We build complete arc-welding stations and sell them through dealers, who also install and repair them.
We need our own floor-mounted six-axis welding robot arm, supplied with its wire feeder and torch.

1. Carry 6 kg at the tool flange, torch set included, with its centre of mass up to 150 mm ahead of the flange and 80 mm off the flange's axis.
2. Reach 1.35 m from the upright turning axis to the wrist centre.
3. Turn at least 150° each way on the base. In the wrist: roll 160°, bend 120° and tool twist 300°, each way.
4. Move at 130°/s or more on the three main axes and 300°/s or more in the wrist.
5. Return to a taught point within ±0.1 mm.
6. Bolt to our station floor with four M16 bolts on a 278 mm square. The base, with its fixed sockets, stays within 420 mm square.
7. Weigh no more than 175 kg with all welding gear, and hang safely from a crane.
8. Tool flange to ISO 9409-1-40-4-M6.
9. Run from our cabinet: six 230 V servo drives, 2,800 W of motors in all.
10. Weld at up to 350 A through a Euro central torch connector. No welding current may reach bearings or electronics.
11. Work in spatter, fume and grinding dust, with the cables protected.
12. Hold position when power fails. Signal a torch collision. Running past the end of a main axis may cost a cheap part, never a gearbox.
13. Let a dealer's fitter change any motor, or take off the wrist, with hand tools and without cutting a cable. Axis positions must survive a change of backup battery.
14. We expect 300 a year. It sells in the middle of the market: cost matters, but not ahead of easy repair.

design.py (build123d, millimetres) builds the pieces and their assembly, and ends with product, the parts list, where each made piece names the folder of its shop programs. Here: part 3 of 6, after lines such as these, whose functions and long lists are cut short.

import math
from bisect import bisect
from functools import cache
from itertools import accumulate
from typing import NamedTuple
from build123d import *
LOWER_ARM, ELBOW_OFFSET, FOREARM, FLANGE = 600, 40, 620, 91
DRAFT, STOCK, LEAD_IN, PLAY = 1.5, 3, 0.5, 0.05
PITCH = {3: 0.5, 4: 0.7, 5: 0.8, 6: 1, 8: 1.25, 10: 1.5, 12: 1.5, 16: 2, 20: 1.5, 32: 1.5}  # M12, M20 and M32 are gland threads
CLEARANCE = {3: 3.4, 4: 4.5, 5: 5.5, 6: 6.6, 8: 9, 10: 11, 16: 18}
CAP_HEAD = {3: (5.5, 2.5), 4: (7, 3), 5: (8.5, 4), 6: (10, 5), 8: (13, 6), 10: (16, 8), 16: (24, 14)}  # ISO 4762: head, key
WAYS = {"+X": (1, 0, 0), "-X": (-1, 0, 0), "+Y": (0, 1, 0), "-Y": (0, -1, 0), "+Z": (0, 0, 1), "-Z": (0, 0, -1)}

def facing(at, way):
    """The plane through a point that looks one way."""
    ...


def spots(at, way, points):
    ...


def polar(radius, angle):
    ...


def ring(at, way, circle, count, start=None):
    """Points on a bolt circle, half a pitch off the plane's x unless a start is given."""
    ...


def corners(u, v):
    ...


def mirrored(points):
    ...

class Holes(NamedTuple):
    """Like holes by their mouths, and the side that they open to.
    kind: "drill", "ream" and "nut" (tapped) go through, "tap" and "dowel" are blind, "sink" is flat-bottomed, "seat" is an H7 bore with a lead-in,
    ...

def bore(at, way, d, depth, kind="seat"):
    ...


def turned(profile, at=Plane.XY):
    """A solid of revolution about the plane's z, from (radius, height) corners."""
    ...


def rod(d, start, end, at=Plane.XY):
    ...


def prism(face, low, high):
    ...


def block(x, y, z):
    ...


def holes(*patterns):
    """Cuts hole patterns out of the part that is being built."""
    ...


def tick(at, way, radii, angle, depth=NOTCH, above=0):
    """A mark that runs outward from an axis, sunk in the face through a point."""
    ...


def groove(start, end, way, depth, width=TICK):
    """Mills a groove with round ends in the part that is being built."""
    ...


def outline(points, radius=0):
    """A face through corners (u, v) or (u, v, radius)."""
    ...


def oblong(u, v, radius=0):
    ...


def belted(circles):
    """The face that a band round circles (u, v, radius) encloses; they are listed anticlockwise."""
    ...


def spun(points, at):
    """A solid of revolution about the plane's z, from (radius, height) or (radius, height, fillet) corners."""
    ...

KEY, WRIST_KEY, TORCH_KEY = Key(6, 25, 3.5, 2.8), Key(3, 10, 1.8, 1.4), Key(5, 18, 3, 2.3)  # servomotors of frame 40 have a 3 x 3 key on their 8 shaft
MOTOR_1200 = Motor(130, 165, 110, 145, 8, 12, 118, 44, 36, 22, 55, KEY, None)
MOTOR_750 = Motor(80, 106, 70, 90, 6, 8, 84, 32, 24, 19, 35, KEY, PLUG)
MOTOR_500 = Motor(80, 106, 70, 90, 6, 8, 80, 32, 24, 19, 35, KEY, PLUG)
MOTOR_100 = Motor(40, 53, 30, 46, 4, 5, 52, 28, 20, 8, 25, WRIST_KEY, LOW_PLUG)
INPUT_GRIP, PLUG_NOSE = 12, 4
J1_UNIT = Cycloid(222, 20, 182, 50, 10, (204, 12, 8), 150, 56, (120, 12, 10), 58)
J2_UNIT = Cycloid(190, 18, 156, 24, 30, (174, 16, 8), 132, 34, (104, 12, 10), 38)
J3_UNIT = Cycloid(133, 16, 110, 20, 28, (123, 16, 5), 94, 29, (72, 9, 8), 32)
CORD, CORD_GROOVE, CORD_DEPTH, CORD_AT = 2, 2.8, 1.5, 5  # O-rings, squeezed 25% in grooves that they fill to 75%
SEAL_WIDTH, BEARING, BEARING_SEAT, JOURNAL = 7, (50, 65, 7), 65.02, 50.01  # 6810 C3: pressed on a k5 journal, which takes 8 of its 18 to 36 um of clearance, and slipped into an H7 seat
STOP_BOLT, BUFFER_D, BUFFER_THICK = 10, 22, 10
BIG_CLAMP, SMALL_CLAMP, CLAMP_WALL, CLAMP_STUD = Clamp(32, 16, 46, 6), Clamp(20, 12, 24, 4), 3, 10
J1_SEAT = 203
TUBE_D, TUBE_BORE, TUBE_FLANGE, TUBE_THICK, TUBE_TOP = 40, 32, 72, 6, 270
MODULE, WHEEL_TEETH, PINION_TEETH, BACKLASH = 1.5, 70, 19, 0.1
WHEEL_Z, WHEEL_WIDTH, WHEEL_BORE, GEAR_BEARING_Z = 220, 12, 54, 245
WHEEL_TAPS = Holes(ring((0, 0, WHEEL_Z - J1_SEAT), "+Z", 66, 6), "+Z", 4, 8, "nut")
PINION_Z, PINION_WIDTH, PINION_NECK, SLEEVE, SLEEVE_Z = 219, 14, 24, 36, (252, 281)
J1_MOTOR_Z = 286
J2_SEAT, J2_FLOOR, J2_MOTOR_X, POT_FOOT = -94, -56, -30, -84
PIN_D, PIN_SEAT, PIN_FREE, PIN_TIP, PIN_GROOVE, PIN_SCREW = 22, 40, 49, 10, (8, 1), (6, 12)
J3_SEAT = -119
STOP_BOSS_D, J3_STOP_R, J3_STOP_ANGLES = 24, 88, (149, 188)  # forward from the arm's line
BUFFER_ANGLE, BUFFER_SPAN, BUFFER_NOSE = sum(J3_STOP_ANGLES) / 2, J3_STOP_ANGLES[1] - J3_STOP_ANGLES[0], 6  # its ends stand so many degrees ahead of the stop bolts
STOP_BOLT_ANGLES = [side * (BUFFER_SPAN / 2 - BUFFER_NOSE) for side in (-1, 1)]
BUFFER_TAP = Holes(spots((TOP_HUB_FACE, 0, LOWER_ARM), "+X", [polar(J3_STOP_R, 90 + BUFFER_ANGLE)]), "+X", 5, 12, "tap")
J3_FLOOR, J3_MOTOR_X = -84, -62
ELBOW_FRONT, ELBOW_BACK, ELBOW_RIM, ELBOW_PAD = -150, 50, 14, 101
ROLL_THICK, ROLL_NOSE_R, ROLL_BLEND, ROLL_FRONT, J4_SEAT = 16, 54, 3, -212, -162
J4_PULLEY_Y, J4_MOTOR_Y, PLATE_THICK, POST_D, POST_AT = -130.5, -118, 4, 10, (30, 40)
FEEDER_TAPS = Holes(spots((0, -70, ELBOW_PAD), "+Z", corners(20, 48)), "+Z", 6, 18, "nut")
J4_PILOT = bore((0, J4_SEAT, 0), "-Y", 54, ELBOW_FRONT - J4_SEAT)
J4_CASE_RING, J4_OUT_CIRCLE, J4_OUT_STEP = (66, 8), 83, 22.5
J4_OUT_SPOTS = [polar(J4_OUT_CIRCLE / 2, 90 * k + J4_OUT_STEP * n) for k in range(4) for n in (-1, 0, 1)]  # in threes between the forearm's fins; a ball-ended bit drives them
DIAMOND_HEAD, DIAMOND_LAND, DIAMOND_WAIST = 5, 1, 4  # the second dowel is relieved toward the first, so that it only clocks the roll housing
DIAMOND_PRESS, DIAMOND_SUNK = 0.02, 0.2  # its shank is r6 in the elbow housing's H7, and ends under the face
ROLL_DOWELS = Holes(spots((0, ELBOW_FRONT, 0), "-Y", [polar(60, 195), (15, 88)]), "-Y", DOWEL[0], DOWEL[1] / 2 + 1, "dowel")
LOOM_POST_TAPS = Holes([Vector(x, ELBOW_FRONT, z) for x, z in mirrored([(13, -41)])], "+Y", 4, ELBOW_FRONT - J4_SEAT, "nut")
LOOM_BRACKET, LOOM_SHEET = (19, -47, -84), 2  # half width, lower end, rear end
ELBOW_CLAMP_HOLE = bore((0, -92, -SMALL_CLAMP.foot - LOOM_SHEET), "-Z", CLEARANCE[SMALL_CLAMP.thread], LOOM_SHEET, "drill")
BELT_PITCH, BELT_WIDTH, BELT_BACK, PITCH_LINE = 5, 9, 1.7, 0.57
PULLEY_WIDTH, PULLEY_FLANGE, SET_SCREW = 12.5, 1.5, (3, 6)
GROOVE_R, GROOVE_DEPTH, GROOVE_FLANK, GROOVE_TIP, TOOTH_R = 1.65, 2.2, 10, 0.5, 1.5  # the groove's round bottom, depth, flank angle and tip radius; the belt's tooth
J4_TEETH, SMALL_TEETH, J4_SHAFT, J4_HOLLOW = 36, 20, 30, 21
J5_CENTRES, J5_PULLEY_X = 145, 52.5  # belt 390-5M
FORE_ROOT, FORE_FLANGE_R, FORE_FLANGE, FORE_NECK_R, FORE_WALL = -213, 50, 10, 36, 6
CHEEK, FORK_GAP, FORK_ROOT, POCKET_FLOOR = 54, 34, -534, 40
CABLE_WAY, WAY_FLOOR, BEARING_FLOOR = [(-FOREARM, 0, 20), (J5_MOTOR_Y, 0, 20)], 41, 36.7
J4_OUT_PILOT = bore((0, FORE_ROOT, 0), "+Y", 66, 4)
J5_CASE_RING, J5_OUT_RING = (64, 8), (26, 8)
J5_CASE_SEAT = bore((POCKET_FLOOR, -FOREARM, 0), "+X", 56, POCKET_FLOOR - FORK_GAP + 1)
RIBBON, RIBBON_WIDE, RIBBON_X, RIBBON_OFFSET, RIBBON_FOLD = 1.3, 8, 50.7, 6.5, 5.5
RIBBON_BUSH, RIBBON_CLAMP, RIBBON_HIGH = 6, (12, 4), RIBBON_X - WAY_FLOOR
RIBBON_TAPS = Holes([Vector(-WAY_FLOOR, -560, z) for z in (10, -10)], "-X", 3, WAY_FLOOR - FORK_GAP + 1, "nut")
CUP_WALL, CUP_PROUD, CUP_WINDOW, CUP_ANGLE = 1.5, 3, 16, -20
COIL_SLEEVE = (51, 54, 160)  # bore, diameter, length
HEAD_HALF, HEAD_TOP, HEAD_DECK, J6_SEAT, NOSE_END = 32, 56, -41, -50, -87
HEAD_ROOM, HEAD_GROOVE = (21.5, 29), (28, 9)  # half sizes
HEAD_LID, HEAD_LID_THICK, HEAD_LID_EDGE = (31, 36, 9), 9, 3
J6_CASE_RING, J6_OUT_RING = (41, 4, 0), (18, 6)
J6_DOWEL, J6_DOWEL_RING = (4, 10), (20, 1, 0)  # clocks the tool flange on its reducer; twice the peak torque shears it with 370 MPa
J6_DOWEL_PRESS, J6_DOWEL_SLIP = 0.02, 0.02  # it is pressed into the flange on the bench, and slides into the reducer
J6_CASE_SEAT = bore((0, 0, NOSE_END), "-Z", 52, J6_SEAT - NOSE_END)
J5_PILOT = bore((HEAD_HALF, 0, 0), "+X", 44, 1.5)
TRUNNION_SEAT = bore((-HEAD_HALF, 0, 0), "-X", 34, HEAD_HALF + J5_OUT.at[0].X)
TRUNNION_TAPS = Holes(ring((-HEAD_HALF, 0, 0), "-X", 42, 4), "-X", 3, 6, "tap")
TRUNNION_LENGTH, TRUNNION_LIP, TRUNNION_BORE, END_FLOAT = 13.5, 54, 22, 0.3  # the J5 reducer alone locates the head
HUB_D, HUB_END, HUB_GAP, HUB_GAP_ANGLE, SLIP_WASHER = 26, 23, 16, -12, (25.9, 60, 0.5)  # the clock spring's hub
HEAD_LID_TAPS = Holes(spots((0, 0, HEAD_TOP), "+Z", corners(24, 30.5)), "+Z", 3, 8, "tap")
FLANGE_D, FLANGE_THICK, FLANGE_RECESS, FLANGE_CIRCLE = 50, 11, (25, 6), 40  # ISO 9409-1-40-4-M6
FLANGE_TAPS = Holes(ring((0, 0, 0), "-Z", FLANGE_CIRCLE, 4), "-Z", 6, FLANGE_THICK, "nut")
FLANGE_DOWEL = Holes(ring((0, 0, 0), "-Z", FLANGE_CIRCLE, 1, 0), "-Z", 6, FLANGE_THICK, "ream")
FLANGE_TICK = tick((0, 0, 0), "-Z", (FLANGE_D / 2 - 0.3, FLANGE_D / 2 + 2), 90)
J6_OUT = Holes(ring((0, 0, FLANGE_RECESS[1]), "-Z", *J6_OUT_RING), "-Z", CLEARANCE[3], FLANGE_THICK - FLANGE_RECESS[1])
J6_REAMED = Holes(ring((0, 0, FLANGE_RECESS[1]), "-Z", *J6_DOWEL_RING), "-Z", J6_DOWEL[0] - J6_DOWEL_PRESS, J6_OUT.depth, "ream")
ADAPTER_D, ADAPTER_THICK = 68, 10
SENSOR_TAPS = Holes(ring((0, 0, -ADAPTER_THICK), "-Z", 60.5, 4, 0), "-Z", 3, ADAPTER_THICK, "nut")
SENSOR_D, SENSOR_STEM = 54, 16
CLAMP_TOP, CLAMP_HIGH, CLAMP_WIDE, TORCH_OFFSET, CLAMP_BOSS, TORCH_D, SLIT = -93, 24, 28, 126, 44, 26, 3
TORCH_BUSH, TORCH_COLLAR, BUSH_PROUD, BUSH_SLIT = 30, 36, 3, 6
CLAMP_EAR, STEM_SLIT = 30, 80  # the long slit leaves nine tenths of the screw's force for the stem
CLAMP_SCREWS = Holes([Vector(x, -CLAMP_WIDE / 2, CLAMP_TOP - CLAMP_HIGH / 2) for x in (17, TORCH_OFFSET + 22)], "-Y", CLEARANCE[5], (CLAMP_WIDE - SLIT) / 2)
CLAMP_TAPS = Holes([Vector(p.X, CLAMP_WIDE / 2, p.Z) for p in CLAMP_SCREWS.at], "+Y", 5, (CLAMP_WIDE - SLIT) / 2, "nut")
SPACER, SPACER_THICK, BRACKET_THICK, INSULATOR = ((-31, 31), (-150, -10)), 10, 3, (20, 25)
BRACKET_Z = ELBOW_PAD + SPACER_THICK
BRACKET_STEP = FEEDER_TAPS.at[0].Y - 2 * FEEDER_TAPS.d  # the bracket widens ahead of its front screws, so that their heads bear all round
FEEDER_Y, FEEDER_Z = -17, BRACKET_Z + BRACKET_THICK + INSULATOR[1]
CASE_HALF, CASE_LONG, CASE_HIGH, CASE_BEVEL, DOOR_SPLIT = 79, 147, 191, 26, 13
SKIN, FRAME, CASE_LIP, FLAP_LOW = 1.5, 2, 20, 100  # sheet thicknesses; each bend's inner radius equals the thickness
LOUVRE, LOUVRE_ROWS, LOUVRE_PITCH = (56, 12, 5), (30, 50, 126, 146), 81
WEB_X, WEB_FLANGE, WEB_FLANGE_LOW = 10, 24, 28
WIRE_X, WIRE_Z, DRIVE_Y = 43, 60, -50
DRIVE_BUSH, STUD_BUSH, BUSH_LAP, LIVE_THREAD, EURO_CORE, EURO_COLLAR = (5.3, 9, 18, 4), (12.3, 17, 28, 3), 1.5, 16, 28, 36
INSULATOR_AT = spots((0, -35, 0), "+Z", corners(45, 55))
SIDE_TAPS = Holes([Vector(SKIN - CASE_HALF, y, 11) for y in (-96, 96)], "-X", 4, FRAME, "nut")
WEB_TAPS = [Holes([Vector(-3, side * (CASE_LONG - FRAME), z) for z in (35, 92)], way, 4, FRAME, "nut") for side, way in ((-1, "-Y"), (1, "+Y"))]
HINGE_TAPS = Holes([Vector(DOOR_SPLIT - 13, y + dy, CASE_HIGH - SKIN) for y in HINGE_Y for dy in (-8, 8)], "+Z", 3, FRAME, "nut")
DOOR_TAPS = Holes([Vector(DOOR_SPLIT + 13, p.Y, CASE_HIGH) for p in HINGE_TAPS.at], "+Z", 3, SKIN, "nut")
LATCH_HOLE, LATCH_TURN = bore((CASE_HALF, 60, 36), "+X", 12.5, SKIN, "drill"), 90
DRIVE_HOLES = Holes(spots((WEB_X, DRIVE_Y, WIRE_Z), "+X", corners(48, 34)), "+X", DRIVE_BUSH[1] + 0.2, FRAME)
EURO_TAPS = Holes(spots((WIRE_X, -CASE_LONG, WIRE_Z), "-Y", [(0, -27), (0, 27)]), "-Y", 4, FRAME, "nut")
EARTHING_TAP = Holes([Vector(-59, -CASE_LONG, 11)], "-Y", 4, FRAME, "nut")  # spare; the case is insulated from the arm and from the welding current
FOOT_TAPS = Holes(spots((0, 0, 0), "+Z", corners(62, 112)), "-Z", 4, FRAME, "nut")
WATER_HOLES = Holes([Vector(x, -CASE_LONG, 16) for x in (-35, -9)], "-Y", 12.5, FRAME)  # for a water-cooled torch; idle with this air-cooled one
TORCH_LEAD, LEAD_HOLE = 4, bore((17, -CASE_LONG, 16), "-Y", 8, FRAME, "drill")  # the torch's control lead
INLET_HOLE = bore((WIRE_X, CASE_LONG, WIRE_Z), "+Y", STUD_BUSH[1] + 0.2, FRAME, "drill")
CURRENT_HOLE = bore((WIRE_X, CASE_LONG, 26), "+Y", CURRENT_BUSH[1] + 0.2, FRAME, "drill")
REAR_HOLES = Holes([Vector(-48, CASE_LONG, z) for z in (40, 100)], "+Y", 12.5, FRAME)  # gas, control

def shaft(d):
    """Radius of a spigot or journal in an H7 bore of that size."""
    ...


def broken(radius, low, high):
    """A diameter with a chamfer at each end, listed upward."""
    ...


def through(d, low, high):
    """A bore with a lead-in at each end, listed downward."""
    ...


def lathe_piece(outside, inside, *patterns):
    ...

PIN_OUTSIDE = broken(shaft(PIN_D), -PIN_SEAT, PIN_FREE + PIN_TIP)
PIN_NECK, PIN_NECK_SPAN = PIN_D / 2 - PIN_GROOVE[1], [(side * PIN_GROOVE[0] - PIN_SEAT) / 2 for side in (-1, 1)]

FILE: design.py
def make_j2_stop_pin():
    r, (low, high) = shaft(PIN_D), PIN_NECK_SPAN
    return lathe_piece([*PIN_OUTSIDE[:2], (r, low), (PIN_NECK, low), (PIN_NECK, high), (r, high), *PIN_OUTSIDE[2:]], [(0, PIN_FREE + PIN_TIP), (0, -PIN_SEAT)])


BUFFER_EYES = Holes([Vector(*polar(J3_STOP_R, a), BUFFER_THICK) for a in STOP_BOLT_ANGLES], "+Z", CAP_HEAD[STOP_BOLT][0] + 1, BUFFER_THICK)
BUFFER_HOLE = bore((J3_STOP_R, 0, BUFFER_THICK), "+Z", CLEARANCE[BUFFER_TAP.d], BUFFER_THICK, "drill")


def buffer_outline():
    with BuildSketch() as sketch:
        SlotArc(Edge.make_three_point_arc(*[polar(J3_STOP_R, side * BUFFER_SPAN / 2) for side in (-1, 0, 1)]), BUFFER_D)
    return sketch.face()


def make_stop_buffer():
    """An arc about the elbow's axis. It lies over the heads of both stop bolts, which take the blow; a screw in the middle keeps it on."""
    face = buffer_outline()
    with BuildPart() as buffer:
        extrude(face, BUFFER_THICK, dir=(0, 0, 1))
        holes(BUFFER_EYES, BUFFER_HOLE)
    return buffer.part


def tip_radius(teeth):
    return MODULE * (teeth + 2) / 2


def gear_outline(teeth):
    """Involute teeth of 20 degrees, one of them on +x."""
    pitch_r, tip, pressure = MODULE * teeth / 2, tip_radius(teeth), math.radians(20)
    base, root = pitch_r * math.cos(pressure), pitch_r - 1.25 * MODULE
    half = lambda r: math.degrees((math.pi * MODULE / 2 - BACKLASH) / (2 * pitch_r) + math.tan(pressure) - pressure - math.tan(a := math.acos(min(base / r, 1))) + a)
    foot, edges = max(base, root), []
    for k in range(teeth):
        at = lambda r, side, turn=360 * k / teeth: Vector(polar(r, turn + side * half(r)))
        for side in (-1, 1):
            edges.append(Edge.make_three_point_arc(at(foot, side), at((foot + tip) / 2, side), at(tip, side)))
            edges += [Edge.make_line(at(root, side), at(foot, side))] if foot > root else []
        edges.append(Edge.make_three_point_arc(at(tip, -1), at(tip, 0), at(tip, 1)))
        edges.append(Edge.make_three_point_arc(at(root, 1), at(root, 0, 360 * (k + 0.5) / teeth), at(root, -1, 360 * (k + 1) / teeth)))
    return Face(Wire(edges))


def gear(outside, inside, teeth, width, *patterns):
    with BuildPart() as part:
        revolve(Plane.XZ * outline(outside + inside), Axis.Z)
        extrude(Face(Wire.make_circle(tip_radius(teeth) + 1), [gear_outline(teeth).outer_wire()]), width, dir=(0, 0, 1), mode=Mode.SUBTRACT)
        if patterns:
            holes(*patterns)
    return part.part


WHEEL_OUTSIDE, WHEEL_INSIDE = broken(tip_radius(WHEEL_TEETH), 0, WHEEL_WIDTH), through(WHEEL_BORE, 0, WHEEL_WIDTH)
WHEEL_SCREWS = Holes([Vector(p.X, p.Y, 0) for p in WHEEL_TAPS.at], "+Z", WHEEL_TAPS.d, 0).above(WHEEL_WIDTH)


def make_j1_wheel():
    return gear(WHEEL_OUTSIDE, WHEEL_INSIDE, WHEEL_TEETH, WHEEL_WIDTH, WHEEL_SCREWS)


PINION_SLEEVE = [z - PINION_Z for z in SLEEVE_Z]
PINION_SEAT = J1_MOTOR_Z - MOTOR_750.reach - PINION_Z
PINION_OUTSIDE = [*broken(tip_radius(PINION_TEETH), 0, PINION_WIDTH)[:2], (tip_radius(PINION_TEETH), PINION_WIDTH), (PINION_NECK / 2, PINION_WIDTH), (PINION_NECK / 2, PINION_SLEEVE[0] - 8),
                  (SLEEVE / 2 - 1, PINION_SLEEVE[0] - 3), (SLEEVE / 2, PINION_SLEEVE[0]), *broken(SLEEVE / 2, *PINION_SLEEVE)[2:]]
PINION_SINK = (10, PINION_SEAT - INPUT_GRIP)  # for the head of the end screw
PINION_INSIDE = [*through(MOTOR_750.shaft, 0, PINION_SLEEVE[1])[:2], (MOTOR_750.shaft / 2, PINION_SEAT), (CLEARANCE[5] / 2, PINION_SEAT), (CLEARANCE[5] / 2, PINION_SINK[1]),
                 (PINION_SINK[0] / 2, PINION_SINK[1]), (PINION_SINK[0] / 2, 0)]
KEYWAY_END = Vector(MOTOR_750.shaft / 2 + KEY.rise, 0, PINION_SEAT + 2.5)  # the keyway is blind, so an end mill cuts it, with a round back


def make_j1_pinion():
    with BuildPart() as pinion:
        add(gear(PINION_OUTSIDE, PINION_INSIDE, PINION_TEETH, PINION_WIDTH))
        with BuildSketch(Plane.XY.offset(KEYWAY_END.Z)):
            with Locations((KEYWAY_END.X / 2, 0)):
                SlotCenterToCenter(KEYWAY_END.X, KEY.size)
        extrude(amount=MOTOR_750.reach, mode=Mode.SUBTRACT)
    return pinion.part


def pulley_radius(teeth):
    return round(teeth * BELT_PITCH / (2 * math.pi) - PITCH_LINE, 2)


def pulley_profile(teeth, d):
    r = pulley_radius(teeth)
    return [(r + 2, 0), (r + 2, PULLEY_FLANGE), (r, PULLEY_FLANGE), (r, PULLEY_WIDTH)], through(d, 0, PULLEY_WIDTH)


def pulley_set(teeth, d):
    return Holes([Vector(pulley_radius(teeth), 0, (PULLEY_WIDTH + PULLEY_FLANGE) / 2)], "+X", SET_SCREW[0], pulley_radius(teeth) - d / 2 - WRIST_KEY.rise, "nut")


def half_groove(teeth, off=0):
    """One side of the groove on +x, or a path that far off it: the centres of bottom and tip, then the flank's two ends and the end of the tip's round."""
    r, normal = pulley_radius(teeth), Vector(polar(1, 90 + GROOVE_FLANK))
    bottom, flank = Vector(r - GROOVE_DEPTH + GROOVE_R, 0), Vector(polar(1, GROOVE_FLANK))
    beside = bottom + normal * (GROOVE_R + GROOVE_TIP)
    tip = beside + flank * (math.sqrt((r - GROOVE_TIP) ** 2 - beside.dot(normal) ** 2) - beside.dot(flank))
    return bottom, tip, bottom + normal * (GROOVE_R - off), tip - normal * (GROOVE_TIP + off), tip.normalized() * (r + off)


def groove_outline(teeth):
    _, _, low, high, crest = half_groove(teeth)
    with BuildSketch() as gap:
        with BuildLine():
            TangentArc(low, (pulley_radius(teeth) - GROOVE_DEPTH, 0), tangent=low - high)
            Line(low, high)
            TangentArc(high, crest, tangent=high - low)
            Polyline(crest, crest + (2, 0), (crest.X + 2, 0))
            mirror(about=Plane.XZ)
        make_face()
    return gap.face()


def pulley(teeth, d):
    """Toothed pulley with one flange; the two of a belt face opposite ways. A key carries the torque, and a set screw bears on the key."""
    gap = groove_outline(teeth)
    with BuildPart() as part:
        revolve(Plane.XZ * outline(sum(pulley_profile(teeth, d), [])), Axis.Z)
        with BuildSketch(Plane.XY.offset(PULLEY_FLANGE)):
            with PolarLocations(0, teeth):
                add(gap)
        extrude(amount=PULLEY_WIDTH, mode=Mode.SUBTRACT)
        add(WRIST_KEY.way(d, 0, PULLEY_WIDTH), mode=Mode.SUBTRACT)
        holes(pulley_set(teeth, d))
    return part.part


def make_j4_pulley():
    return pulley(J4_TEETH, J4_SHAFT)


def make_small_pulley():
    return pulley(SMALL_TEETH, MOTOR_100.shaft)


# The acetal guard tube turns with the forearm and keeps the wrist loom off the J4 input shaft, which runs round it at up to 2800 rpm; the coil's sleeve is pushed on to its flange.
GUARD_D, GUARD_BORE, GUARD_LENGTH, GUARD_FLANGE, GUARD_THICK, GUARD_RING = 19, 16, 94, COIL_SLEEVE[0] + 0.16, 5, (38, 4)
GUARD_OUTSIDE = [*broken(GUARD_FLANGE / 2, -GUARD_THICK, 0)[:2], (GUARD_FLANGE / 2, 0), (shaft(J4_SHAFT), 0), *broken(shaft(J4_SHAFT), 0, 2)[2:], (GUARD_D / 2, 2),
                 (GUARD_D / 2, GUARD_LENGTH - 0.3), (GUARD_D / 2 - 0.3, GUARD_LENGTH)]
GUARD_INSIDE = [(GUARD_BORE / 2 + 0.8, GUARD_LENGTH), (GUARD_BORE / 2, GUARD_LENGTH - 3), (GUARD_BORE / 2, 1), (GUARD_BORE / 2 + 2.5, -GUARD_THICK)]
GUARD_SCREWS = Holes(ring((0, 0, -GUARD_THICK), "-Z", *GUARD_RING), "-Z", CLEARANCE[3], GUARD_THICK)


def make_guard_tube():
    return lathe_piece(GUARD_OUTSIDE, GUARD_INSIDE, GUARD_SCREWS)


POST_LENGTH = J4_MOTOR_Y - PLATE_THICK - ELBOW_FRONT
POST_OUTSIDE, POST_INSIDE = broken(POST_D / 2, 0, POST_LENGTH), [(CLEARANCE[4] / 2, POST_LENGTH), (CLEARANCE[4] / 2, 0)]


def make_motor_post():
    return lathe_piece(POST_OUTSIDE, POST_INSIDE)


TRUNNION_SHOULDER = BEARING_FLOOR + END_FLOAT + BEARING[2] - HEAD_HALF
TRUNNION_OUTSIDE = [*broken(shaft(TRUNNION_SEAT.d), -3, 0)[:2], (shaft(TRUNNION_SEAT.d), 0), *broken(JOURNAL / 2, 0, TRUNNION_SHOULDER)[:2], (JOURNAL / 2, TRUNNION_SHOULDER),
                    (TRUNNION_LIP / 2, TRUNNION_SHOULDER), *broken(TRUNNION_LIP / 2, 0, TRUNNION_LENGTH)[2:], (HUB_D / 2, TRUNNION_LENGTH), *broken(HUB_D / 2, 0, HUB_END)[2:]]
TRUNNION_INSIDE = [*through(TRUNNION_BORE, 0, HUB_END)[:2], (TRUNNION_BORE / 2, 2), (TRUNNION_BORE / 2 + 3, -3)]
TRUNNION_SCREWS = Holes([Vector(p.Y, p.Z, 0) for p in TRUNNION_TAPS.at], "+Z", TRUNNION_TAPS.d, 0).above(TRUNNION_LENGTH)
TRUNNION_SINKS = TRUNNION_SCREWS.sunk(6, 4.5)  # the heads lie under the slip washer
HUB_SLOT = tick((0, 0, HUB_END), "+Z", (2, HUB_D / 2), HUB_GAP_ANGLE, HUB_END - TRUNNION_LENGTH - SLIP_WASHER[2])


def make_trunnion():
    with BuildPart() as trunnion:
        add(lathe_piece(TRUNNION_OUTSIDE, TRUNNION_INSIDE, TRUNNION_SCREWS, TRUNNION_SINKS))
        groove(*HUB_SLOT, HUB_GAP)
    return trunnion.part


CUP_R, CUP_HIGH = BEARING[1] / 2 + PLAY, CHEEK + CUP_PROUD - HEAD_HALF - TRUNNION_SHOULDER
CUP_OUTSIDE, CUP_INSIDE = broken(CUP_R, 0, CUP_HIGH), [(0, CUP_HIGH - CUP_WALL), (CUP_R - CUP_WALL, CUP_HIGH - CUP_WALL), (CUP_R - CUP_WALL, 0)]
CUP_SLOT = tick((0, 0, 0), "-Z", (CUP_R - 8, CUP_R + 2), 0, CUP_HIGH - CUP_WALL - 0.2)


def make_ribbon_cup():
    with BuildPart() as cup:
        add(lathe_piece([*CUP_OUTSIDE, (0, CUP_HIGH)], CUP_INSIDE))
        groove(*CUP_SLOT, CUP_WINDOW)
    return cup.part


J6_SPIGOT = 12
FLANGE_OUTSIDE = broken(FLANGE_D / 2, 0, FLANGE_THICK)
FLANGE_INSIDE = [*through(J6_SPIGOT, 0, FLANGE_THICK)[:2], (J6_SPIGOT / 2, FLANGE_RECESS[1]), (FLANGE_RECESS[0] / 2, FLANGE_RECESS[1]), *through(FLANGE_RECESS[0], 0, FLANGE_THICK)[2:]]


def make_tool_flange():
    with BuildPart() as flange:
        add(lathe_piece(FLANGE_OUTSIDE, FLANGE_INSIDE, FLANGE_TAPS, FLANGE_DOWEL, J6_OUT, J6_REAMED))
        groove(*FLANGE_TICK)
    return flange.part


SENSOR_PILOT = 16
ADAPTER_OUTSIDE = [*broken(ADAPTER_D / 2, -ADAPTER_THICK, 0), (shaft(FLANGE_RECESS[0]), 0), *broken(shaft(FLANGE_RECESS[0]), 0, 2.5)[2:]]
ADAPTER_INSIDE = through(SENSOR_PILOT, -ADAPTER_THICK, 2.5)
ADAPTER_SCREWS = FLANGE_TAPS.above(ADAPTER_THICK)
ADAPTER_SINKS = ADAPTER_SCREWS.sunk(11, 6.5)
ADAPTER_DOWEL = Holes([p - (0, 0, ADAPTER_THICK) for p in FLANGE_DOWEL.at], "-Z", FLANGE_DOWEL.d, ADAPTER_THICK, "ream")


def make_sensor_adapter():
    return lathe_piece(ADAPTER_OUTSIDE, ADAPTER_INSIDE, ADAPTER_SCREWS, ADAPTER_SINKS, ADAPTER_DOWEL, SENSOR_TAPS)


LID_SCREWS = HEAD_LID_TAPS.above(HEAD_LID_THICK)
LID_SINKS, LID_RECESS = LID_SCREWS.sunk(6, 4), 5


def lid_outline():
    wide, deep, corner = HEAD_LID
    return oblong((-wide, wide), (-deep, deep), corner)


def lid_recess():
    return oblong((-HEAD_GROOVE[0], HEAD_ROOM[0]), (-22, 22), 7)


def make_head_lid():
    with BuildPart() as lid:
        extrude(Plane.XY.offset(HEAD_TOP) * lid_outline(), HEAD_LID_THICK)
        chamfer(lid.edges().group_by(Axis.Z)[-1], HEAD_LID_EDGE)
        extrude(Plane.XY.offset(HEAD_TOP) * lid_recess(), LID_RECESS, mode=Mode.SUBTRACT)
        holes(LID_SCREWS, LID_SINKS)
    return lid.part


CLAMP_BORES = [bore((x, 0, CLAMP_TOP), "+Z", d, CLAMP_HIGH) for x, d in ((0, SENSOR_STEM), (TORCH_OFFSET, TORCH_BUSH))]
CLAMP_SINKS = CLAMP_SCREWS.sunk(9.5, 4)
CLAMP_KEYS = [Pos(h.at[0]) * Rot(0, 0, 180) for h in CLAMP_BORES]  # a key opposite each slit clocks the clamp and the torch
CLAMP_SLITS = [(0, STEM_SLIT), (TORCH_OFFSET, TORCH_OFFSET + CLAMP_EAR + SLIT)]


def clamp_outline():
    bar, cheek, x = CLAMP_WIDE / 2, CLAMP_BOSS / 2, TORCH_OFFSET
    half = [(-bar, bar, bar - 1), (x - 20, bar, 7), (x - 10, cheek, 8), (x + 6, cheek, 8), (x + 14, bar, 7), (x + CLAMP_EAR, bar, 3)]
    return outline(half + [(u, -v, r) for u, v, r in half[::-1]])


def make_torch_clamp():
    with BuildPart() as clamp:
        extrude(Plane.XY.offset(CLAMP_TOP) * clamp_outline(), -CLAMP_HIGH)
        with BuildSketch(Plane.XY.offset(CLAMP_TOP)):
            for start, end in CLAMP_SLITS:
                with Locations(((start + end) / 2, 0)):
                    SlotCenterToCenter(end - start, SLIT)
        extrude(amount=-CLAMP_HIGH, mode=Mode.SUBTRACT)
        holes(*CLAMP_BORES, CLAMP_SCREWS, CLAMP_SINKS, CLAMP_TAPS)
        add([place * TORCH_KEY.way(h.d, -CLAMP_HIGH, 0) for place, h in zip(CLAMP_KEYS, CLAMP_BORES)], mode=Mode.SUBTRACT)
    return clamp.part


BUSH_OUTSIDE = [*broken(TORCH_COLLAR / 2, -BUSH_PROUD, 0)[:2], (TORCH_COLLAR / 2, 0), (shaft(TORCH_BUSH), 0), *broken(shaft(TORCH_BUSH), 0, CLAMP_HIGH + BUSH_PROUD)[2:]]
BUSH_INSIDE = through(TORCH_D, -BUSH_PROUD, CLAMP_HIGH + BUSH_PROUD)
INSULATING_KEY_HIGH = TORCH_KEY.size + (TORCH_BUSH - TORCH_D) / 2


def make_torch_bush():
    with BuildPart() as bush:
        add(lathe_piece(BUSH_OUTSIDE, BUSH_INSIDE))
        with BuildSketch(Plane.XY.offset(-BUSH_PROUD)):
            Rectangle(TORCH_COLLAR, BUSH_SLIT, align=(Align.MAX, Align.CENTER))
        extrude(amount=CLAMP_HIGH + 2 * BUSH_PROUD, mode=Mode.SUBTRACT)
    return bush.part


def key_outline(k):
    return oblong((-k.size / 2, k.size / 2), (-k.length / 2, k.length / 2), k.size / 2 - 0.1)


def make_insulating_key():
    with BuildPart() as key:
        extrude(Plane.YZ * key_outline(TORCH_KEY), INSULATING_KEY_HIGH)
    return key.part


# ================================================================ sheet metal
def bend(start, end, first, second, thick):
    """A right-angle bend along an outer corner line; its legs run the two ways given."""
    start, first, second = Vector(start), Vector(WAYS[first]), Vector(WAYS[second])
    centre = start + (first + second) * 2 * thick
    arc = lambda r: Edge.make_three_point_arc(centre - second * r, centre - (first + second).normalized() * r, centre - first * r)
    ends = [Edge.make_line(centre - way * thick, centre - way * 2 * thick) for way in (first, second)]
    return Solid.extrude(Face(Wire([arc(thick), arc(2 * thick), *ends])), Vector(end) - start)


LOOM_BRACKET_Y = ELBOW_FRONT + POST_LENGTH


def make_loom_bracket():
    (half, low, end), t, y, z = LOOM_BRACKET, LOOM_SHEET, LOOM_BRACKET_Y, -SMALL_CLAMP.foot
    leg = lambda root, tip: outline([(-half, root), (half, root), (half, tip, 6), (-half, tip, 6)])
    with BuildPart() as bracket:
        extrude(Plane.XY.offset(z - t) * leg(y + 2 * t, end), t)
        add(bend((-half, y, z), (half, y, z), "+Y", "-Z", t))
        extrude(Plane.XZ.offset(-y - t) * leg(z - 2 * t, low), t)
        holes(ELBOW_CLAMP_HOLE, LOOM_POST_TAPS.above(POST_LENGTH + t))
    return bracket.part


INSULATOR_HOLES = Holes([p + (0, 0, BRACKET_Z) for p in INSULATOR_AT], "-Z", CLEARANCE[6], BRACKET_THICK)


def make_feeder_bracket():
    t, left, front, z = BRACKET_THICK, -CASE_HALF, FEEDER_Y - CASE_LONG + 2, BRACKET_Z
    top, lip = FEEDER_Z - 6, -55
    with BuildPart() as bracket:
        extrude(Plane.XY.offset(z) * outline([(left + 2 * t, front + 2 * t), (20, front + 2 * t), (20, BRACKET_STEP, 5), (58, -104, 8), (58, 34, 8), (left + 2 * t, 34)]), t)
        add([bend((lip, front, z), (20, front, z), "+Y", "+Z", t), block((lip, 20), (front, front + t), (z + 2 * t, top))])
        add([bend((left, front + 3 * t, z), (left, 34, z), "+X", "+Z", t), block((left, left + t), (front + 3 * t, 34), (z + 2 * t, top))])
        add(block((left, lip), (front, front + 3 * t), (z, top)), mode=Mode.SUBTRACT)
        holes(FEEDER_TAPS.above(SPACER_THICK + t)._replace(depth=t), INSULATOR_HOLES)
    return bracket.part


FLOOR_HOLES = Holes([p + (0, -FEEDER_Y, FRAME) for p in INSULATOR_AT], "+Z", CLEARANCE[6], FRAME)
EURO_HOLE = bore((WIRE_X, -CASE_LONG, WIRE_Z), "-Y", EURO_COLLAR + 0.4, FRAME, "drill")
CHASSIS_TAPS = [SIDE_TAPS, EURO_TAPS, EARTHING_TAP, FOOT_TAPS]


def make_feeder_chassis():
    t, wide, long, high = FRAME, CASE_HALF - SKIN, CASE_LONG, CASE_HIGH - SKIN
    bevel = CASE_BEVEL - 0.5
    wall = outline(mirrored([(wide - 3 * t, 2 * t), (wide - 3 * t, CASE_LIP + 2), (wide, CASE_LIP + 2), (wide, high - bevel), (wide - bevel, high)]))
    with BuildPart() as chassis:
        add([block((3 * t - wide, wide - 3 * t), (2 * t - long, long - 2 * t), (0, t)), block((2 * t - wide, wide - 2 * t), (3 * t - long, long - 3 * t), (0, t))])
        for side in (-1, 1):
            inward = "+" if side < 0 else "-"
            add(bend((3 * t - wide, side * long, 0), (wide - 3 * t, side * long, 0), inward + "Y", "+Z", t))
            extrude(Plane.XZ.offset(-side * long) * wall, t, dir=(0, -side, 0))
            add([bend((side * wide, 3 * t - long, 0), (side * wide, long - 3 * t, 0), inward + "X", "+Z", t), block((side * wide, side * (wide - t)), (3 * t - long, long - 3 * t), (2 * t, CASE_LIP))])
        holes(FLOOR_HOLES, EURO_HOLE, WATER_HOLES, LEAD_HOLE, INLET_HOLE, CURRENT_HOLE, REAR_HOLES, *[taps.above(t) for taps in WEB_TAPS], *[taps.clinched() for taps in CHASSIS_TAPS])
    return chassis.part


WEB_HOLES = [bore((WEB_X, y, z), "+X", d, FRAME, "drill") for y, z, d in ((DRIVE_Y, WIRE_Z, 72), (60, 36, 30))]
BULKHEAD_TAPS = [*WEB_TAPS, HINGE_TAPS]


def make_feeder_bulkhead():
    t, long, high, low, edge = FRAME, CASE_LONG - FRAME, CASE_HIGH - SKIN, WEB_FLANGE_LOW, WEB_X - WEB_FLANGE
    with BuildPart() as web:
        add([block((WEB_X - t, WEB_X), (2 * t - long, long - 2 * t), (low, high - 3 * t)), block((WEB_X - t, WEB_X), (3 * t - long, long - 3 * t), (3 * t, high - 2 * t))])
        add([bend((WEB_X, 3 * t - long, high), (WEB_X, long - 3 * t, high), "-X", "-Z", t), block((edge, WEB_X - 2 * t), (3 * t - long, long - 3 * t), (high - t, high))])
        for side in (-1, 1):
            add(bend((WEB_X, side * long, low), (WEB_X, side * long, high - 3 * t), "-X", "+Y" if side < 0 else "-Y", t))
            add(block((edge, WEB_X - 2 * t), (side * long, side * (long - t)), (low, high - 3 * t)))
        holes(*WEB_HOLES, DRIVE_HOLES, *[taps.clinched() for taps in BULKHEAD_TAPS])
    return web.part


def hood(side, top_end):
    """Section of the shell (-1) or the door (1): side, bevel and top."""
    t, mitre = SKIN, SKIN * math.tan(math.radians(22.5))
    wide, high, bevel = CASE_HALF, CASE_HIGH, CASE_BEVEL
    points = [(wide, 0, 0), (wide, high - bevel, 2 * t), (wide - bevel, high, 2 * t), (side * top_end, high, 0), (side * top_end, high - t, 0),
              (wide - bevel - mitre, high - t, t), (wide - t, high - bevel - mitre, t), (wide - t, 0, 0)]
    return Plane.XZ * outline([(side * x, z, r) for x, z, r in points])


LOUVRES = [(y * LOUVRE_PITCH, z) for z in LOUVRE_ROWS for y in (-1, 0, 1)]


def louvre(y, z, x):
    """The wedge under a louvre's hood, standing on the side wall at x; it opens downward."""
    long, wide, high = LOUVRE
    a, b, c, d = [(x, y + u, z + v) for u, v in corners(long / 2, wide / 2)]
    e, f = [(x - high, y + u, z - wide / 2) for u in (high - long / 2, long / 2 - high)]
    return Solid(Shell([Face(Wire.make_polygon(p)) for p in ((a, b, c, d), (a, e, f, b), (d, c, f, e), (a, d, e), (b, f, c))])).fix()


def make_feeder_shell():
    long, wide, _ = LOUVRE
    with BuildPart() as shell:
        extrude(hood(-1, DOOR_SPLIT - 1), CASE_LONG, both=True)
        add([louvre(y, z, -CASE_HALF) for y, z in LOUVRES])
        add([louvre(y, z, SKIN - CASE_HALF) for y, z in LOUVRES], mode=Mode.SUBTRACT)
        holes(SIDE_TAPS.above(SKIN), HINGE_TAPS.above(SKIN))
    return shell.part


def make_feeder_door():
    t, long, knee = SKIN, CASE_LONG + 2 * SKIN, CASE_HIGH - CASE_BEVEL
    flap = outline([(CASE_HALF - 2 * t, FLAP_LOW), (CASE_HALF - 2 * t, knee - 4), (CASE_HALF - 3 * t, knee), (CASE_HALF - CASE_BEVEL - t, CASE_HIGH - t), (DOOR_SPLIT + 1, CASE_HIGH - t), (DOOR_SPLIT + 1, FLAP_LOW)])
    with BuildPart() as door:
        extrude(hood(1, DOOR_SPLIT + 1), long - 3 * t, both=True)
        add(block((CASE_HALF - t, CASE_HALF), (2 * t - long, long - 2 * t), (FLAP_LOW, knee - 4)))
        for side in (-1, 1):
            add(bend((CASE_HALF, side * long, FLAP_LOW), (CASE_HALF, side * long, knee - 4), "-X", "+Y" if side < 0 else "-Y", t))
            extrude(Plane.XZ.offset(-side * long) * flap, t, dir=(0, -side, 0))
        holes(DOOR_TAPS.clinched(), LATCH_HOLE)
    return door.part


# ================================================================ bought parts
def hexagon(flats, low, high):
    return prism(outline([polar(flats / math.sqrt(3), 60 * k) for k in range(6)]), low, high)


def steps(*rows):
    """Corners of a stepped diameter from (d, from, to) rows."""
    return [(d / 2, z) for d, *ends in rows for z in dict.fromkeys(ends)]


def stepped(outside, inside=()):
    """A round part from (d, from, to) rows, both listed upward."""
    outer = steps(*outside)
    return turned(outer + (steps(*inside)[::-1] or [(0, outer[-1][1]), (0, outer[0][1])]))


def shaped(*adds, cuts=(), drilled=()):
    with BuildPart() as part:
        add(list(adds))
        if cuts:
            add(list(cuts), mode=Mode.SUBTRACT)
        if drilled:
            holes(*drilled)
    return part.part


@cache
def make_screw(standard, d, length):
    head, key = CAP_HEAD[d]
    shank = [(0, -length), (d / 2 - 0.35, -length), (d / 2, 0.35 - length), (d / 2, 0)]
    if standard == "ISO4026":
        return shaped(turned([*shank, (0, 0)]), cuts=[hexagon(d / 2, -0.4 * length, 1)])
    if standard == "ISO7380":
        return shaped(turned([*shank, (0.95 * d, 0), (0.95 * d, 0.08 * d), (0.75 * d, 0.36 * d), (0.4 * d, 0.55 * d), (0, 0.55 * d)]), cuts=[hexagon(key - 0.5, 0.15 * d, d)])
    return shaped(turned([*shank, (head / 2, 0), (head / 2, 0.9 * d), (head / 2 - 0.1 * d, d), (0, d)]), cuts=[hexagon(key, 0.45 * d, d + 1)])


def motor_section(m, low, high, fluted=True):
    part = prism(oblong((-m.square / 2, m.square / 2), (-m.square / 2, m.square / 2)), low, high) & rod(m.diagonal, low, high)
    flutes = [Pos(p) * rod(CAP_HEAD[m.screw][0] + 2, low, high) for p in ring((0, 0, 0), "+Z", m.circle, 4)] + [Pos(p) * rod(CAP_HEAD[m.screw][0] + 4, low, high) for p in ring((0, 0, 0), "+Z", m.circle + m.screw, 4)]
    return part.cut(*flutes) if fluted else part


def plug_nose(which):
    """Power (0) and encoder (1) plugs are keyed by a cut corner, and neither goes into the other's socket."""
    u, v = (5, 3) if which else (4, 4)
    return prism(outline([(-u, -v), (u, -v), (u, v - 2), (u - 2, v), (-u, v)]), -PLUG_NOSE, 0)


def make_motor_plug(plug, which):
    across = (-plug.square / 2, plug.square / 2)
    return shaped(prism(oblong(across, across, 2), 0, plug.height), plug_nose(which))

def make_coupling(wide, high, long):
    """A keyed plug, latched in its socket; the motor's lead comes from +x."""
    socket, plug = block((-long / 2, 0), (-wide / 2, wide / 2), (-high / 2, 0.35 * high)), block((0, long / 2), (0.5 - wide / 2, wide / 2 - 0.5), (0.5 - high / 2, 0.3 * high))
    return shaped(socket, plug, block((-long / 4, long / 4), (-wide / 6, wide / 6), (0.2 * high, high / 2)))


def motor_outlet(m, which):
    face, half = m.outlet(which), 4 + m.square / 20
    if which and not m.plug:
        return block((-half, half), (0.3 * m.square, face.origin.Y + 2.5), (face.origin.Z - 10, face.origin.Z))
    return face * block((-half, half), (-half, half), (-8, 0))


def socket_room(m, which):
    return [m.outlet(which) * plug_nose(which)] if m.plug else []


def make_motor_stator(m):
    mounting = Holes(ring((0, 0, 0), "+Z", m.circle, 4), "+Z", CLEARANCE[m.screw], m.flange)
    room = stepped([(m.shaft, -m.stator, 8 - m.stator), (0.5 * m.square + 1, 8 - m.stator, -m.flange - 6), (m.shaft, -m.flange - 6, 10)])
    return shaped(motor_section(m, -m.flange, 0, False), motor_section(m, -m.stator, -m.flange), rod(2 * shaft(m.pilot), 0, m.flange / 2 - 1), motor_outlet(m, 0), cuts=[room, *socket_room(m, 0)], drilled=[mounting])


def make_motor_brake(m):
    top, middle = -m.stator, -m.stator - m.brake / 2
    return shaped(motor_section(m, top - m.brake, top), cuts=[rod(m.shaft, top - m.brake, top), rod(0.6 * m.square + 1, middle - 2.2, middle + 2.2)])


def make_motor_encoder(m):
    top = -m.stator - m.brake
    return shaped(rod(0.72 * m.square, top - m.encoder, top), motor_outlet(m, 1), cuts=[rod(0.55 * m.square, top - m.encoder + 4, top), *socket_room(m, 1)])


def shaft_tap(m):
    return bore((0, 0, m.reach), "+Z", *{22: (6, 16), 19: (5, 16), 8: (3, 6)}[m.shaft], "tap")


def key_place(m):
    return m.key.place(m.shaft, m.reach - (m.key.size + m.key.length) / 2)


def make_key(k):
    return Solid.extrude(Plane.YZ * key_outline(k), (k.size, 0, 0))


def make_motor_rotor(m):
    """Shaft with magnets, brake disc and code disc."""
    d, middle, tail = m.shaft - PLAY, -m.stator - m.brake / 2, -m.stator - m.brake - 6
    spindle = stepped([(0.5 * m.square, tail - 2, tail), (d, tail, middle - 2), (0.6 * m.square, middle - 2, middle + 2), (d, middle + 2, 8.1 - m.stator),
                       (0.5 * m.square, 8.1 - m.stator, -m.flange - 6.1), (d, -m.flange - 6.1, m.reach - 1), (d - 2, m.reach, m.reach)])
    return shaped(spindle, cuts=[key_place(m) * make_key(m.key)], drilled=[shaft_tap(m)])


def cycloid_taps(u):
    return Holes(ring((0, 0, -u.output), "-Z", *u.out_ring[:2], None if u.out_ring[1] % 2 == 0 else 0), "-Z", u.out_ring[2], 2.2 * u.out_ring[2], "tap")


def make_cycloid_case(u):
    pilot, groove = 2 * shaft(u.pilot), (CORD_AT - CORD_GROOVE / 2, CORD_AT + CORD_GROOVE / 2)
    outside = [(u.pilot, -u.nose, -u.thick), (u.flange, -u.thick, 0), (pilot, 0, groove[0]), (u.pilot - 2 * CORD_DEPTH, *groove), (pilot, groove[1], u.tail)]
    inside = [(u.carrier + PLAY, -u.nose, -8), (u.carrier - 10 + PLAY, -8, 2), (u.carrier + PLAY, 2, u.tail)]
    return shaped(stepped(outside, inside), drilled=[Holes(ring((0, 0, 0), "+Z", *u.case_ring[:2]), "+Z", CLEARANCE[u.case_ring[2]], u.thick)])


def face_cord(u):
    """Bore of the O-ring in a reducer's output face."""
    return u.out_ring[0] - 2 * u.out_ring[2] - CORD


def make_cycloid_carrier(u):
    d, end, mean = 2 * shaft(u.carrier), u.tail + 1, face_cord(u) + CORD
    outside = [(d, -u.output, -8 - PLAY), (d - 10, -8 - PLAY, 2 + PLAY), (d, 2 + PLAY, end)]
    inside = [(u.hollow, -u.output, end - 6), (78, end - 6, end)] if u is J1_UNIT else [(u.hollow / 2, -u.output, INPUT_STEP[u] - 0.5), (u.hollow, INPUT_STEP[u] - 0.5, end)]
    groove = stepped([(mean + CORD_GROOVE, -u.output, CORD_DEPTH - u.output)], [(mean - CORD_GROOVE, -u.output, CORD_DEPTH - u.output)])
    return shaped(stepped(outside, inside), cuts=[groove], drilled=[cycloid_taps(u)])


J2_SHAFT_END, J3_SHAFT_END = J2_MOTOR_X - J2_SEAT - MOTOR_1200.reach, J3_MOTOR_X - J3_SEAT - MOTOR_500.reach
INPUT_STEP = {J2_UNIT: J2_SHAFT_END - 6, J3_UNIT: J3_SHAFT_END - 6}


def make_input_gear(u, m, end):
    top, screw = end + m.reach - m.flange / 2 - 1, shaft_tap(m).d
    gear_body = stepped([(u.hollow / 2 - 0.1, 6 - u.output, INPUT_STEP[u]), (u.hollow - 2, INPUT_STEP[u], top)],
                        [(CAP_HEAD[screw][0] + 1, 6 - u.output, end - INPUT_GRIP), (CLEARANCE[screw], end - INPUT_GRIP, end), (m.shaft, end, top)])
    return shaped(gear_body, cuts=[m.key.way(m.shaft, end, top)])


def make_centre_gear():
    seat, top = WHEEL_Z - J1_SEAT, GEAR_BEARING_Z + BEARING[2] - J1_SEAT
    return shaped(stepped([(J1_UNIT.hollow - 0.1, -34, seat - 8), (76, seat - 8, seat), (2 * shaft(WHEEL_BORE), seat, top - BEARING[2]), (JOURNAL, top - BEARING[2], top)], [(TUBE_D + 3, -34, top)]), drilled=[WHEEL_TAPS])


def make_o_ring(inner, cord=CORD):
    return Solid.make_torus((inner + cord) / 2, cord / 2)


def make_washer(inner, outer, thick):
    return stepped([(outer, 0, thick)], [(inner, 0, thick)])


def make_dowel(d, length):
    return turned([(0, 0), *broken(d / 2, 0, length), (0, length)])


def make_diamond_pin(d, length):
    """Its shank is pressed to the floor of its hole, and the roll housing at z = 0 covers its shoulder; its head bears on two lands, on +y and -y."""
    r, shank, foot, shoulder = shaft(DIAMOND_HEAD), (d + DIAMOND_PRESS) / 2, -ROLL_DOWELS.depth, -DIAMOND_SUNK
    with BuildPart() as pin:
        add(turned([(0, foot), *broken(r, foot, foot + length), (0, foot + length)]))
        extrude(outline(mirrored([(DIAMOND_LAND / 2, -r), (DIAMOND_WAIST / 2, 0), (DIAMOND_LAND / 2, r)])), length, both=True, mode=Mode.INTERSECT)
        add(turned([(0, foot), *broken(shank, foot, shoulder)[:2], (shank, shoulder), (0, shoulder)]))
    return pin.part


def make_lip_seal(d, outer):
    r, w = d / 2, SEAL_WIDTH
    return turned([(outer / 2 + 0.1, 0), (outer / 2 + 0.1, w), (outer / 2 - 1.5, w), (outer / 2 - 1.5, 1.5), (r + 2, 1.5), (r + 1.8, w - 1), (r + 0.6, w - 1), (r - 0.15, w - 2.5), (r + 0.6, 2), (r + 0.6, 0)])


def make_bearing_ring(outer):
    d, big, wide = BEARING
    race = lambda gap: [(d + 5 + gap, 0, 2 - gap / 2), (d + 10 + gap, 2 - gap / 2, wide - 2 + gap / 2), (d + 5 + gap, wide - 2 + gap / 2, wide)]
    return turned(broken(big / 2, 0, wide) + steps(*race(0.1))[::-1] if outer else steps(*race(0)) + through(d, 0, wide))


# Strain-wave units: the case is the circular spline with the crossed-roller bearing's fixed ring, the output the flexspline with its other ring.
J4_LENGTH = J4_SEAT - FORE_ROOT
J4_CASE_TAPS = Holes(ring((0, 0, 0), "-Z", *J4_CASE_RING), "-Z", 4, 10, "tap")
J4_OUT_TAPS = Holes(spots((0, 0, J4_LENGTH), "+Z", J4_OUT_SPOTS), "+Z", 4, 12, "tap")
GUARD_TAPS = Holes(ring((0, 0, J4_LENGTH + 3), "+Z", *GUARD_RING), "+Z", 3, 6, "tap")
J4_KEY = WRIST_KEY.place(J4_SHAFT, J4_SEAT - J4_PULLEY_Y + PULLEY_WIDTH / 2)
J5_KEY = WRIST_KEY.place(MOTOR_100.shaft, J5_PULLEY_X - POCKET_FLOOR + PULLEY_WIDTH / 2)
J5_OUT_FACE = HEAD_HALF - J5_PILOT.depth - POCKET_FLOOR
J5_OUT_TAPS = Holes(ring((0, 0, J5_OUT_FACE), "-Z", *J5_OUT_RING), "-Z", 4, 8, "nut")
J6_OUT_FACE = FLANGE_THICK - FLANGE - J6_SEAT
J6_OUT_TAPS = Holes(ring((0, 0, J6_OUT_FACE), "-Z", *J6_OUT_RING), "-Z", 3, 7, "tap")
J6_DOWEL_SEAT = Holes(ring((0, 0, J6_OUT_FACE), "-Z", *J6_DOWEL_RING), "-Z", J6_DOWEL[0] + J6_DOWEL_SLIP, J6_DOWEL[1] - J6_REAMED.depth, "dowel")
J6_SCREWS = Holes(ring((0, 0, -26), "-Z", *J6_CASE_RING), "-Z", CLEARANCE[3], 26)
J6_SHAFT_END, J6_GRIP, J6_CORD = HEAD_DECK - MOTOR_100.reach - J6_SEAT, 2.5, (32, 1)
J6_PLUG_TAP = bore((0, 0, J6_OUT_FACE - 3), "-Z", 8, 14, "nut")  # the wave generator's end screw goes in through it


def make_j4_case():
    return shaped(stepped([(2 * shaft(J4_PILOT.d), -6, 0), (76, 0, 24), (68, 24, 32), (74, 32, 40), (68, 40, 45)], [(J4_SHAFT + PLAY, -6, 16), (50.1, 16, 24), (J4_SHAFT + PLAY, 24, 45)]), drilled=[J4_CASE_TAPS])


def make_j4_output():
    inside = [(68.1, 24.1, 31.95), (74.1, 31.95, 40.05), (68.1, 40.05, 45.1), (J4_SHAFT + PLAY, 45.1, J4_LENGTH + 3)]
    return shaped(stepped([(90, 24.1, J4_LENGTH), (2 * shaft(J4_OUT_PILOT.d), J4_LENGTH, J4_LENGTH + 3)], inside), drilled=[J4_OUT_TAPS, GUARD_TAPS])


def make_j4_input():
    d, tail = J4_SHAFT - PLAY, J4_SEAT - J4_PULLEY_Y - 2
    tube = stepped([(d, tail, 16.05), (50, 16.05, 23.95), (d, 23.95, J4_LENGTH)], [(J4_HOLLOW, tail, J4_LENGTH)])
    return shaped(tube, cuts=[J4_KEY * make_key(WRIST_KEY)])


def make_j5_case():
    screws = Holes(ring((0, 0, 7), "+Z", *J5_CASE_RING), "+Z", CLEARANCE[3], 7)
    return shaped(stepped([(2 * shaft(J5_CASE_SEAT.d), -6, 0), (71, 0, 7), (56, 7, 10)], [(44.05, -6, -4), (50.05, -4, 1), (44.05, 1, 5), (8, 5, 10)]), drilled=[screws])


def make_j5_output():
    d = 2 * shaft(J5_PILOT.d)
    return shaped(stepped([(d, J5_OUT_FACE, -3.95), (49.95, -3.95, 0.95), (d, 0.95, 4.9)]), cuts=[rod(40, 0.5, 5)], drilled=[J5_OUT_TAPS])


def make_j5_input():
    end = J5_PULLEY_X + PULLEY_WIDTH - POCKET_FLOOR
    return shaped(stepped([(39.9, 0.6, 4.9), (8 - PLAY, 4.9, end)]), cuts=[J5_KEY * make_key(WRIST_KEY)])


def make_j6_case():
    mean, cord = sum(J6_CORD), J6_CORD[1]
    seat = Pos(0, 0, -0.75 * cord) * make_washer(mean - 1.4 * cord, mean + 1.4 * cord, cord)
    case = stepped([(2 * shaft(J6_CASE_SEAT.d), -26, 0)], [(33.05, -26, -19), (36.05, -19, -15), (33.05, -15, -2), (20, -2, 0)])
    return shaped(case, cuts=[seat], drilled=[J6_SCREWS, J6_SCREWS.sunk(6, 6)])


def make_j6_output():
    outside = [(2 * shaft(J6_SPIGOT), J6_OUT_FACE - 3, J6_OUT_FACE), (32.95, J6_OUT_FACE, -18.95), (35.95, -18.95, -15.05), (32.95, -15.05, -2.1)]
    return shaped(stepped(outside), cuts=[stepped([(17, J6_SHAFT_END - J6_GRIP - 0.5, -17), (31, -17, 0)])], drilled=[J6_OUT_TAPS, J6_DOWEL_SEAT, J6_PLUG_TAP])


def make_j6_input():
    """The wave generator is keyed to the motor's shaft, and a screw draws it against the shaft's end."""
    d, end = MOTOR_100.shaft, J6_SHAFT_END
    hub = stepped([(16, end - J6_GRIP, -10), (30.9, -10, -2.1)], [(CLEARANCE[3], end - J6_GRIP, end), (d, end, -2.1)])
    return shaped(hub, cuts=[WRIST_KEY.way(d, end, 0)])


def make_belt(teeth, centres):
    big, small = pulley_radius(teeth), pulley_radius(SMALL_TEETH)
    slant = math.degrees(math.asin((big - small) / centres))
    with BuildPart() as belt:
        with BuildSketch():
            add(belted([(0, 0, big + BELT_BACK), (centres, 0, small + BELT_BACK)]))
            add(belted([(0, 0, big), (centres, 0, small)]), mode=Mode.SUBTRACT)
            with Locations(*[Pos(centres / 2, 0) * Rot(0, 0, -side * slant) * Pos(0, side * ((big + small) / 2 - 0.55)) for side in (-1, 1)]):
                with GridLocations(BELT_PITCH, 0, int((centres - 29) / BELT_PITCH) + 1, 1):
                    Circle(TOOTH_R)
        extrude(amount=BELT_WIDTH)
    return belt.part


def male(d, length, start=0):
    return [{"male": True, "d": d, "pitch": PITCH[d], "from": [0, 0, -start], "to": [0, 0, -start - length]}]


def make_grease_nipple():
    return shaped(rod(8, -7, 0), hexagon(11, 0, 5), spun([(0, 5), (3, 5), (2.4, 9), (3.4, 11, 1.5), (2, 14), (0, 14)], Plane.XY))


def make_drain_plug():
    return shaped(rod(8, -7, 0), rod(13, 0, 3), cuts=[hexagon(4, -2, 4)])


def make_conduit_gland():
    return shaped(rod(32, -12, 0), hexagon(41, 0, 7), spun([(0, 7), (23, 7), (23, 24, 4), (18, 30), (0, 30)], Plane.XY), cuts=[rod(25, -12, 30)])


def make_sensor_socket():
    return shaped(rod(12, -8, 0), hexagon(15, 0, 3), rod(12, 3, 11), rod(15, -26, 9, facing((0, 0, 11.5), "+X")))


def make_cable_clamp(c, stud=False):
    """A ring that hinges open and latches opposite its boss; the boss is tapped, or ends in a stud."""
    axis, top = facing((0, 0, c.foot), "+X"), c.foot + c.bore / 2 + CLAMP_WALL
    solids = [rod(c.bore + 2 * CLAMP_WALL, -c.width / 2, c.width / 2, axis), rod(2 * c.thread + 2, 0, c.foot), block((-c.width / 4, c.width / 4), (-3, 3), (top - 2, top + 2))]
    tap = [] if stud else [clamp_tap(c)]
    return shaped(*solids, *[rod(c.thread, -CLAMP_STUD, 0)] * stud, cuts=[rod(c.bore, -c.width, c.width, axis)], drilled=tap)


def clamp_tap(c):
    return bore((0, 0, 0), "-Z", c.thread, 2 * c.thread + 1, "tap")


def make_clamp_bush(c, cables):
    """The insert by which a clamp grips each cable of a bundle."""
    half = c.width / 2
    return shaped(rod(c.bore + 0.8, -half, half), cuts=[Pos(x, y) * rod(d - 0.2, -half, half) for x, y, d in cables])


def ribbon_slot(long):
    """Grips both flat cables; they run along z."""
    return block((-RIBBON_WIDE / 2, RIBBON_WIDE / 2), (0.1 - RIBBON, RIBBON - 0.1), (-long, long))


def make_ribbon_bush():
    return shaped(rod(TRUNNION_BORE + 0.8, -RIBBON_BUSH, 0), cuts=[Pos(0, -RIBBON_OFFSET) * ribbon_slot(RIBBON_BUSH)])


def make_ribbon_clamp():
    """Two halves that hinge shut on the flat cables, which stand on edge and run along x."""
    (long, ear), half = RIBBON_CLAMP, RIBBON_TAPS.at[0].Z
    screws = Holes(spots((0, 0, ear), "+Z", [(0, -half), (0, half)]), "+Z", CLEARANCE[RIBBON_TAPS.d], ear)
    foot, jaws = oblong((-long / 2, long / 2), (-half - 5, half + 5), 4), oblong((-long / 2, long / 2), (-5, 5), 2)
    return shaped(prism(foot, 0, ear), prism(jaws, 0, RIBBON_HIGH + RIBBON_WIDE / 2 + 2), cuts=[Pos(0, 0, RIBBON_HIGH) * Rot(0, 90, 0) * ribbon_slot(long)], drilled=[screws])


def make_tube_liner():
    r = TUBE_BORE / 2
    return turned([(r - 1, -12), (r + 0.03, -12), (r + 0.03, 0), (r + 2.5, 0), (r + 2.5, 1.5), (r + 0.5, 1.5), (r - 0.6, 0.6), (r - 1, -1)])


def make_drain_fitting():
    return shaped(rod(8, -7, 0), hexagon(12, 0, 5), rod(11.5, 5, 18), cuts=[rod(5, -7, 18)])


def make_ring_terminal():
    return shaped(prism(belted([(0, 0, 5), (0, -9, 2)]), 0, 1), rod(4.4, 7, 15, facing((0, 0, 2.3), "-Y")), cuts=[rod(5.3, 0, 1)])
